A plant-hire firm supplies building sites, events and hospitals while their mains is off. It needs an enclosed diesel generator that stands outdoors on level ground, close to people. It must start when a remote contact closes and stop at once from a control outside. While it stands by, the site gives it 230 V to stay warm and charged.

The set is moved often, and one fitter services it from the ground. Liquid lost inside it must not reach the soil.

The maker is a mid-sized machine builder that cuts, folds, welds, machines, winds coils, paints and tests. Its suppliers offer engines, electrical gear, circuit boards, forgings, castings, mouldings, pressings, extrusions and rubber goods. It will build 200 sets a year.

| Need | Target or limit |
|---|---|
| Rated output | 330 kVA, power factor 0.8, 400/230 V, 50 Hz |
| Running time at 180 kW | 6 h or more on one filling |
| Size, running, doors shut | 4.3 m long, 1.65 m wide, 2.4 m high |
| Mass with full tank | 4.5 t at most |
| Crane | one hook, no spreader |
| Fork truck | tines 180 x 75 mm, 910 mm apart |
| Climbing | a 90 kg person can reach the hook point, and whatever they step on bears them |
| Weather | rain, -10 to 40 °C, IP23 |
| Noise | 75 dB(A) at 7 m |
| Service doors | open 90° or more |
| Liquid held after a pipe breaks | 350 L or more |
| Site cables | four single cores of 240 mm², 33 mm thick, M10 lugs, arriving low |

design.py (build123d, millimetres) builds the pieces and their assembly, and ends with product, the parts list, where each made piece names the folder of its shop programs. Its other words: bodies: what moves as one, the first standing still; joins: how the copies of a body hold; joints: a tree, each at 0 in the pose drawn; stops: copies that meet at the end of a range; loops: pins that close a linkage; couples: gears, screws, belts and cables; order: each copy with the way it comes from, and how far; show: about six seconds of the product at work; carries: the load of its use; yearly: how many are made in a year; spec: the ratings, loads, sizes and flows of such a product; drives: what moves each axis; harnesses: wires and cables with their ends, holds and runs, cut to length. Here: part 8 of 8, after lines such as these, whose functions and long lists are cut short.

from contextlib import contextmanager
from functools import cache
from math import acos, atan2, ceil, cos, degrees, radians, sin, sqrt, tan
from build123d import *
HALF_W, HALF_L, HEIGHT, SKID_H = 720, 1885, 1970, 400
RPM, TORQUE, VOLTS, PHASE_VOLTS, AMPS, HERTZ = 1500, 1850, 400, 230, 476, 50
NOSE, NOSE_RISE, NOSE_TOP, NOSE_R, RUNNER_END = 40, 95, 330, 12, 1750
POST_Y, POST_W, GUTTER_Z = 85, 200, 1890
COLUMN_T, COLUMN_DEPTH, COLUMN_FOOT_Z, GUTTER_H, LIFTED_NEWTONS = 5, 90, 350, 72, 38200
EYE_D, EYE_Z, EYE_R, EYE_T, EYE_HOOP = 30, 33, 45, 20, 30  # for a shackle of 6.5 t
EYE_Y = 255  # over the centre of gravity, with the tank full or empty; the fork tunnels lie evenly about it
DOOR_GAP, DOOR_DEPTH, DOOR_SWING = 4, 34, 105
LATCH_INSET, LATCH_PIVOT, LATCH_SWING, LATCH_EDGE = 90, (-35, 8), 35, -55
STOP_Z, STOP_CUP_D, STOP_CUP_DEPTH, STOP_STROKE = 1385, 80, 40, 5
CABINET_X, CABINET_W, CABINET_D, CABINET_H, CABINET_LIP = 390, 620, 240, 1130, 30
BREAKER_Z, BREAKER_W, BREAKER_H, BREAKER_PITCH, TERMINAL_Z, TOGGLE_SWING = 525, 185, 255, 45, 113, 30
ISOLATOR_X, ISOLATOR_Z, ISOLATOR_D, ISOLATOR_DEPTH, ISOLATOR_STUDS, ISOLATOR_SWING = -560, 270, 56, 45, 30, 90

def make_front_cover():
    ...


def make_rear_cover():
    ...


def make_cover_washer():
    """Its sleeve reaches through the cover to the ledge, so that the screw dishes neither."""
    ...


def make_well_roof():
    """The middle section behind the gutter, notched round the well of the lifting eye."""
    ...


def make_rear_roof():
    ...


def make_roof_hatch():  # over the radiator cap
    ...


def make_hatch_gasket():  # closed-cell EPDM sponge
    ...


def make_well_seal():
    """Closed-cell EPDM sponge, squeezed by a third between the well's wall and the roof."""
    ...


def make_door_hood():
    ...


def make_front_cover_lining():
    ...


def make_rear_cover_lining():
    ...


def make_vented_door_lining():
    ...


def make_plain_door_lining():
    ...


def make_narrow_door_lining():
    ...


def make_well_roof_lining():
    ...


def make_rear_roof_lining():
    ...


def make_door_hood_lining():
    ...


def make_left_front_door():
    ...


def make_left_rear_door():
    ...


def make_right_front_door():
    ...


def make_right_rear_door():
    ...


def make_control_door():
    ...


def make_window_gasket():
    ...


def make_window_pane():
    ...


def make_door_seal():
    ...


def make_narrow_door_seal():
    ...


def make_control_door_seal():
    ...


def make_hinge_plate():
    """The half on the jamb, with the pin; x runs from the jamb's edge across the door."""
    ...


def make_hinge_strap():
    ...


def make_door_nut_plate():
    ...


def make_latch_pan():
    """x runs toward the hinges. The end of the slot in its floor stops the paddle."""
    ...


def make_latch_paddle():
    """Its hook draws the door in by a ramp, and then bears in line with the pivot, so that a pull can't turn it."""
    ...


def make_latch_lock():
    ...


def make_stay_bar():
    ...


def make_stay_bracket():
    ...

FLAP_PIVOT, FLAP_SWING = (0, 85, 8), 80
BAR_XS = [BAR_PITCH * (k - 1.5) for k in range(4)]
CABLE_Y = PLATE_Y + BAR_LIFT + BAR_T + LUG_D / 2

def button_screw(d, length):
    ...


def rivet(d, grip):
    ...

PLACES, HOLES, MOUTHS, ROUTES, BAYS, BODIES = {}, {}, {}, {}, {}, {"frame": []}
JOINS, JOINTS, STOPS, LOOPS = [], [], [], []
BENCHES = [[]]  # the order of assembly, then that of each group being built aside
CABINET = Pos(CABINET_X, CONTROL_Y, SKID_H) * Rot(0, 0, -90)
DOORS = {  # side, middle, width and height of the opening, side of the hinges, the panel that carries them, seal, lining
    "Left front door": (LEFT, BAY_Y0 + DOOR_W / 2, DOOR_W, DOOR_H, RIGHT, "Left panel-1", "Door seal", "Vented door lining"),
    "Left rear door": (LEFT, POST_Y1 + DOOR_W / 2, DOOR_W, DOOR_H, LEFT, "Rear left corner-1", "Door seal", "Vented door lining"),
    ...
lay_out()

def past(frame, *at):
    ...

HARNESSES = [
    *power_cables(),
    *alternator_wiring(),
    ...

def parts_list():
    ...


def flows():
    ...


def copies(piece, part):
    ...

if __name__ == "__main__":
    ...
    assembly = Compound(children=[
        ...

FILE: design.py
        *copies("Rear roof", make_rear_roof()),  # Rear roof
        *copies("Well roof", make_well_roof()),  # Well roof
        *copies("Well roof lining", make_well_roof_lining()),  # Well roof lining
        *copies("Well seal", make_well_seal()),  # Well seal
        *copies("Rear roof lining", make_rear_roof_lining()),  # Rear roof lining
        *copies("Hatch gasket", make_hatch_gasket()),  # Hatch gasket
        *copies("Roof hatch", make_roof_hatch()),  # Roof hatch
        *copies("Front cover", make_front_cover()),  # Front cover
        *copies("Front cover lining", make_front_cover_lining()),  # Front cover lining
        *copies("Cover washer", make_cover_washer()),  # Cover washer
        *copies("Button screw M6x60", button_screw(6, 60)),  # Button screw M6x60
        *copies("Rear cover", make_rear_cover()),  # Rear cover
        *copies("Rear cover lining", make_rear_cover_lining()),  # Rear cover lining
        *copies("Door seal", make_door_seal()),  # Door seal
        *copies("Left front door", make_left_front_door()),  # Left front door
        *copies("Stay bracket", make_stay_bracket()),  # Stay bracket
        *copies("Door nut plate", make_door_nut_plate()),  # Door nut plate
        *copies("Door hood", make_door_hood()),  # Door hood
        *copies("Door hood lining", make_door_hood_lining()),  # Door hood lining
        *copies("Vented door lining", make_vented_door_lining()),  # Vented door lining
        *copies("Stay bar", make_stay_bar()),  # Stay bar
        *copies("Rivet 6x5.5", rivet(6, 5.5)),  # Rivet 6x5.5
        *copies("Hinge plate", make_hinge_plate()),  # Hinge plate
        *copies("Hinge strap", make_hinge_strap()),  # Hinge strap
        *copies("Latch pan", make_latch_pan()),  # Latch pan
        *copies("Latch paddle", make_latch_paddle()),  # Latch paddle
        *copies("Latch lock", make_latch_lock()),  # Latch lock
        *copies("Left rear door", make_left_rear_door()),  # Left rear door
        *copies("Right front door", make_right_front_door()),  # Right front door
        *copies("Plain door lining", make_plain_door_lining()),  # Plain door lining
        *copies("Narrow door seal", make_narrow_door_seal()),  # Narrow door seal
        *copies("Right rear door", make_right_rear_door()),  # Right rear door
        *copies("Narrow door lining", make_narrow_door_lining()),  # Narrow door lining
        *copies("Control door seal", make_control_door_seal()),  # Control door seal
        *copies("Control door", make_control_door()),  # Control door
        *copies("Window gasket", make_window_gasket()),  # Window gasket
        *copies("Window pane", make_window_pane()),  # Window pane
    ])

product = {
    "name": "Enclosed diesel generator set, 330 kVA",
    "yearly": 200,
    "pieces": parts_list(),
    "bodies": BODIES,
    "joins": JOINS,
    "joints": JOINTS,
    "stops": STOPS,
    "loops": LOOPS,
    "couples": [
        {"follows": "fan", "drive": "crank", "between": ["Fan pulley-1", "Crankshaft-1"], "belt": "Fan belt-1"},
        {"follows": "charging pulley", "drive": "crank", "between": ["Charging pulley-1", "Crankshaft-1"], "belt": "Fan belt-1"},
    ],
    "drives": [{"joint": "crank", "by": ["Engine block-1", "Crankshaft-1"], "rated": TORQUE, "peak": round(1.1 * TORQUE), "speed": 6 * RPM, "brake": False}],
    "order": BENCHES[0],
    "harnesses": HARNESSES,
    "carries": [{"on": ["Step post-1"], "newtons": 1000}, {"on": ["Outlet grating-1"], "newtons": 1000}],
    "show": [
        {"move": {f"{door.lower()} latch": LATCH_SWING for door in DOORS}, "seconds": 0.3},
        {"move": {door.lower(): DOOR_SWING for door in DOORS}, "seconds": 1.4},
        {"move": {"battery isolator": ISOLATOR_SWING}, "seconds": 0.3},
        {"move": {"crank": 360, "rain flap": FLAP_SWING}, "seconds": 0.9},
        {"move": {"crank": 1620, "breaker": TOGGLE_SWING}, "seconds": 2.6, "steady": True},
        {"move": {"stop button": STOP_STROKE, "breaker": 0, "crank": 1800, "rain flap": 0}, "seconds": 0.8},
    ],
    "spec": {
        "size": [2 * (HALF_L + NOSE), None, HEIGHT],
        "grams": 3490000,
        "volts": VOLTS,
        "amps": AMPS,
        "hz": HERTZ,
        "ka": 4,
        "watts_lost": 19000,
        "cooling": "air, by the engine's and the rotor's fans",
        "ip": "IP23",
        "mates": [
            ["Adaptor-1", "SAE adaptor 1"],
            ["Drive disc-3", "SAE disc 14"],
            ["Outer load bar-1", "bar end 30"],
            ["Inner load bar-1", "bar end 30"],
            ["Device rail-1", "DIN rail"],
            ["Miniature breaker-1", "DIN foot"],
            ["Battery-1", "battery post +"],
            ["Battery-1", "battery post -"],
            ["Cabinet top-1", "gland hole M40", past(CABINET, BAR_XS[0], CABLE_Y, CABINET_H), [0, 0, 1]],
            ["Controller fascia-1", "22 mm hole"],
        ],
        "loads": [
            {"joint": "crank", "newton_metres": TORQUE},
            {"on": "Lifting eye-1", "newtons": LIFTED_NEWTONS, "way": [0, 0, 1], "at": [0, EYE_Y, GUTTER_Z + EYE_Z + EYE_D / 2]},
        ],
        "flows": list(flows()),
    },
}
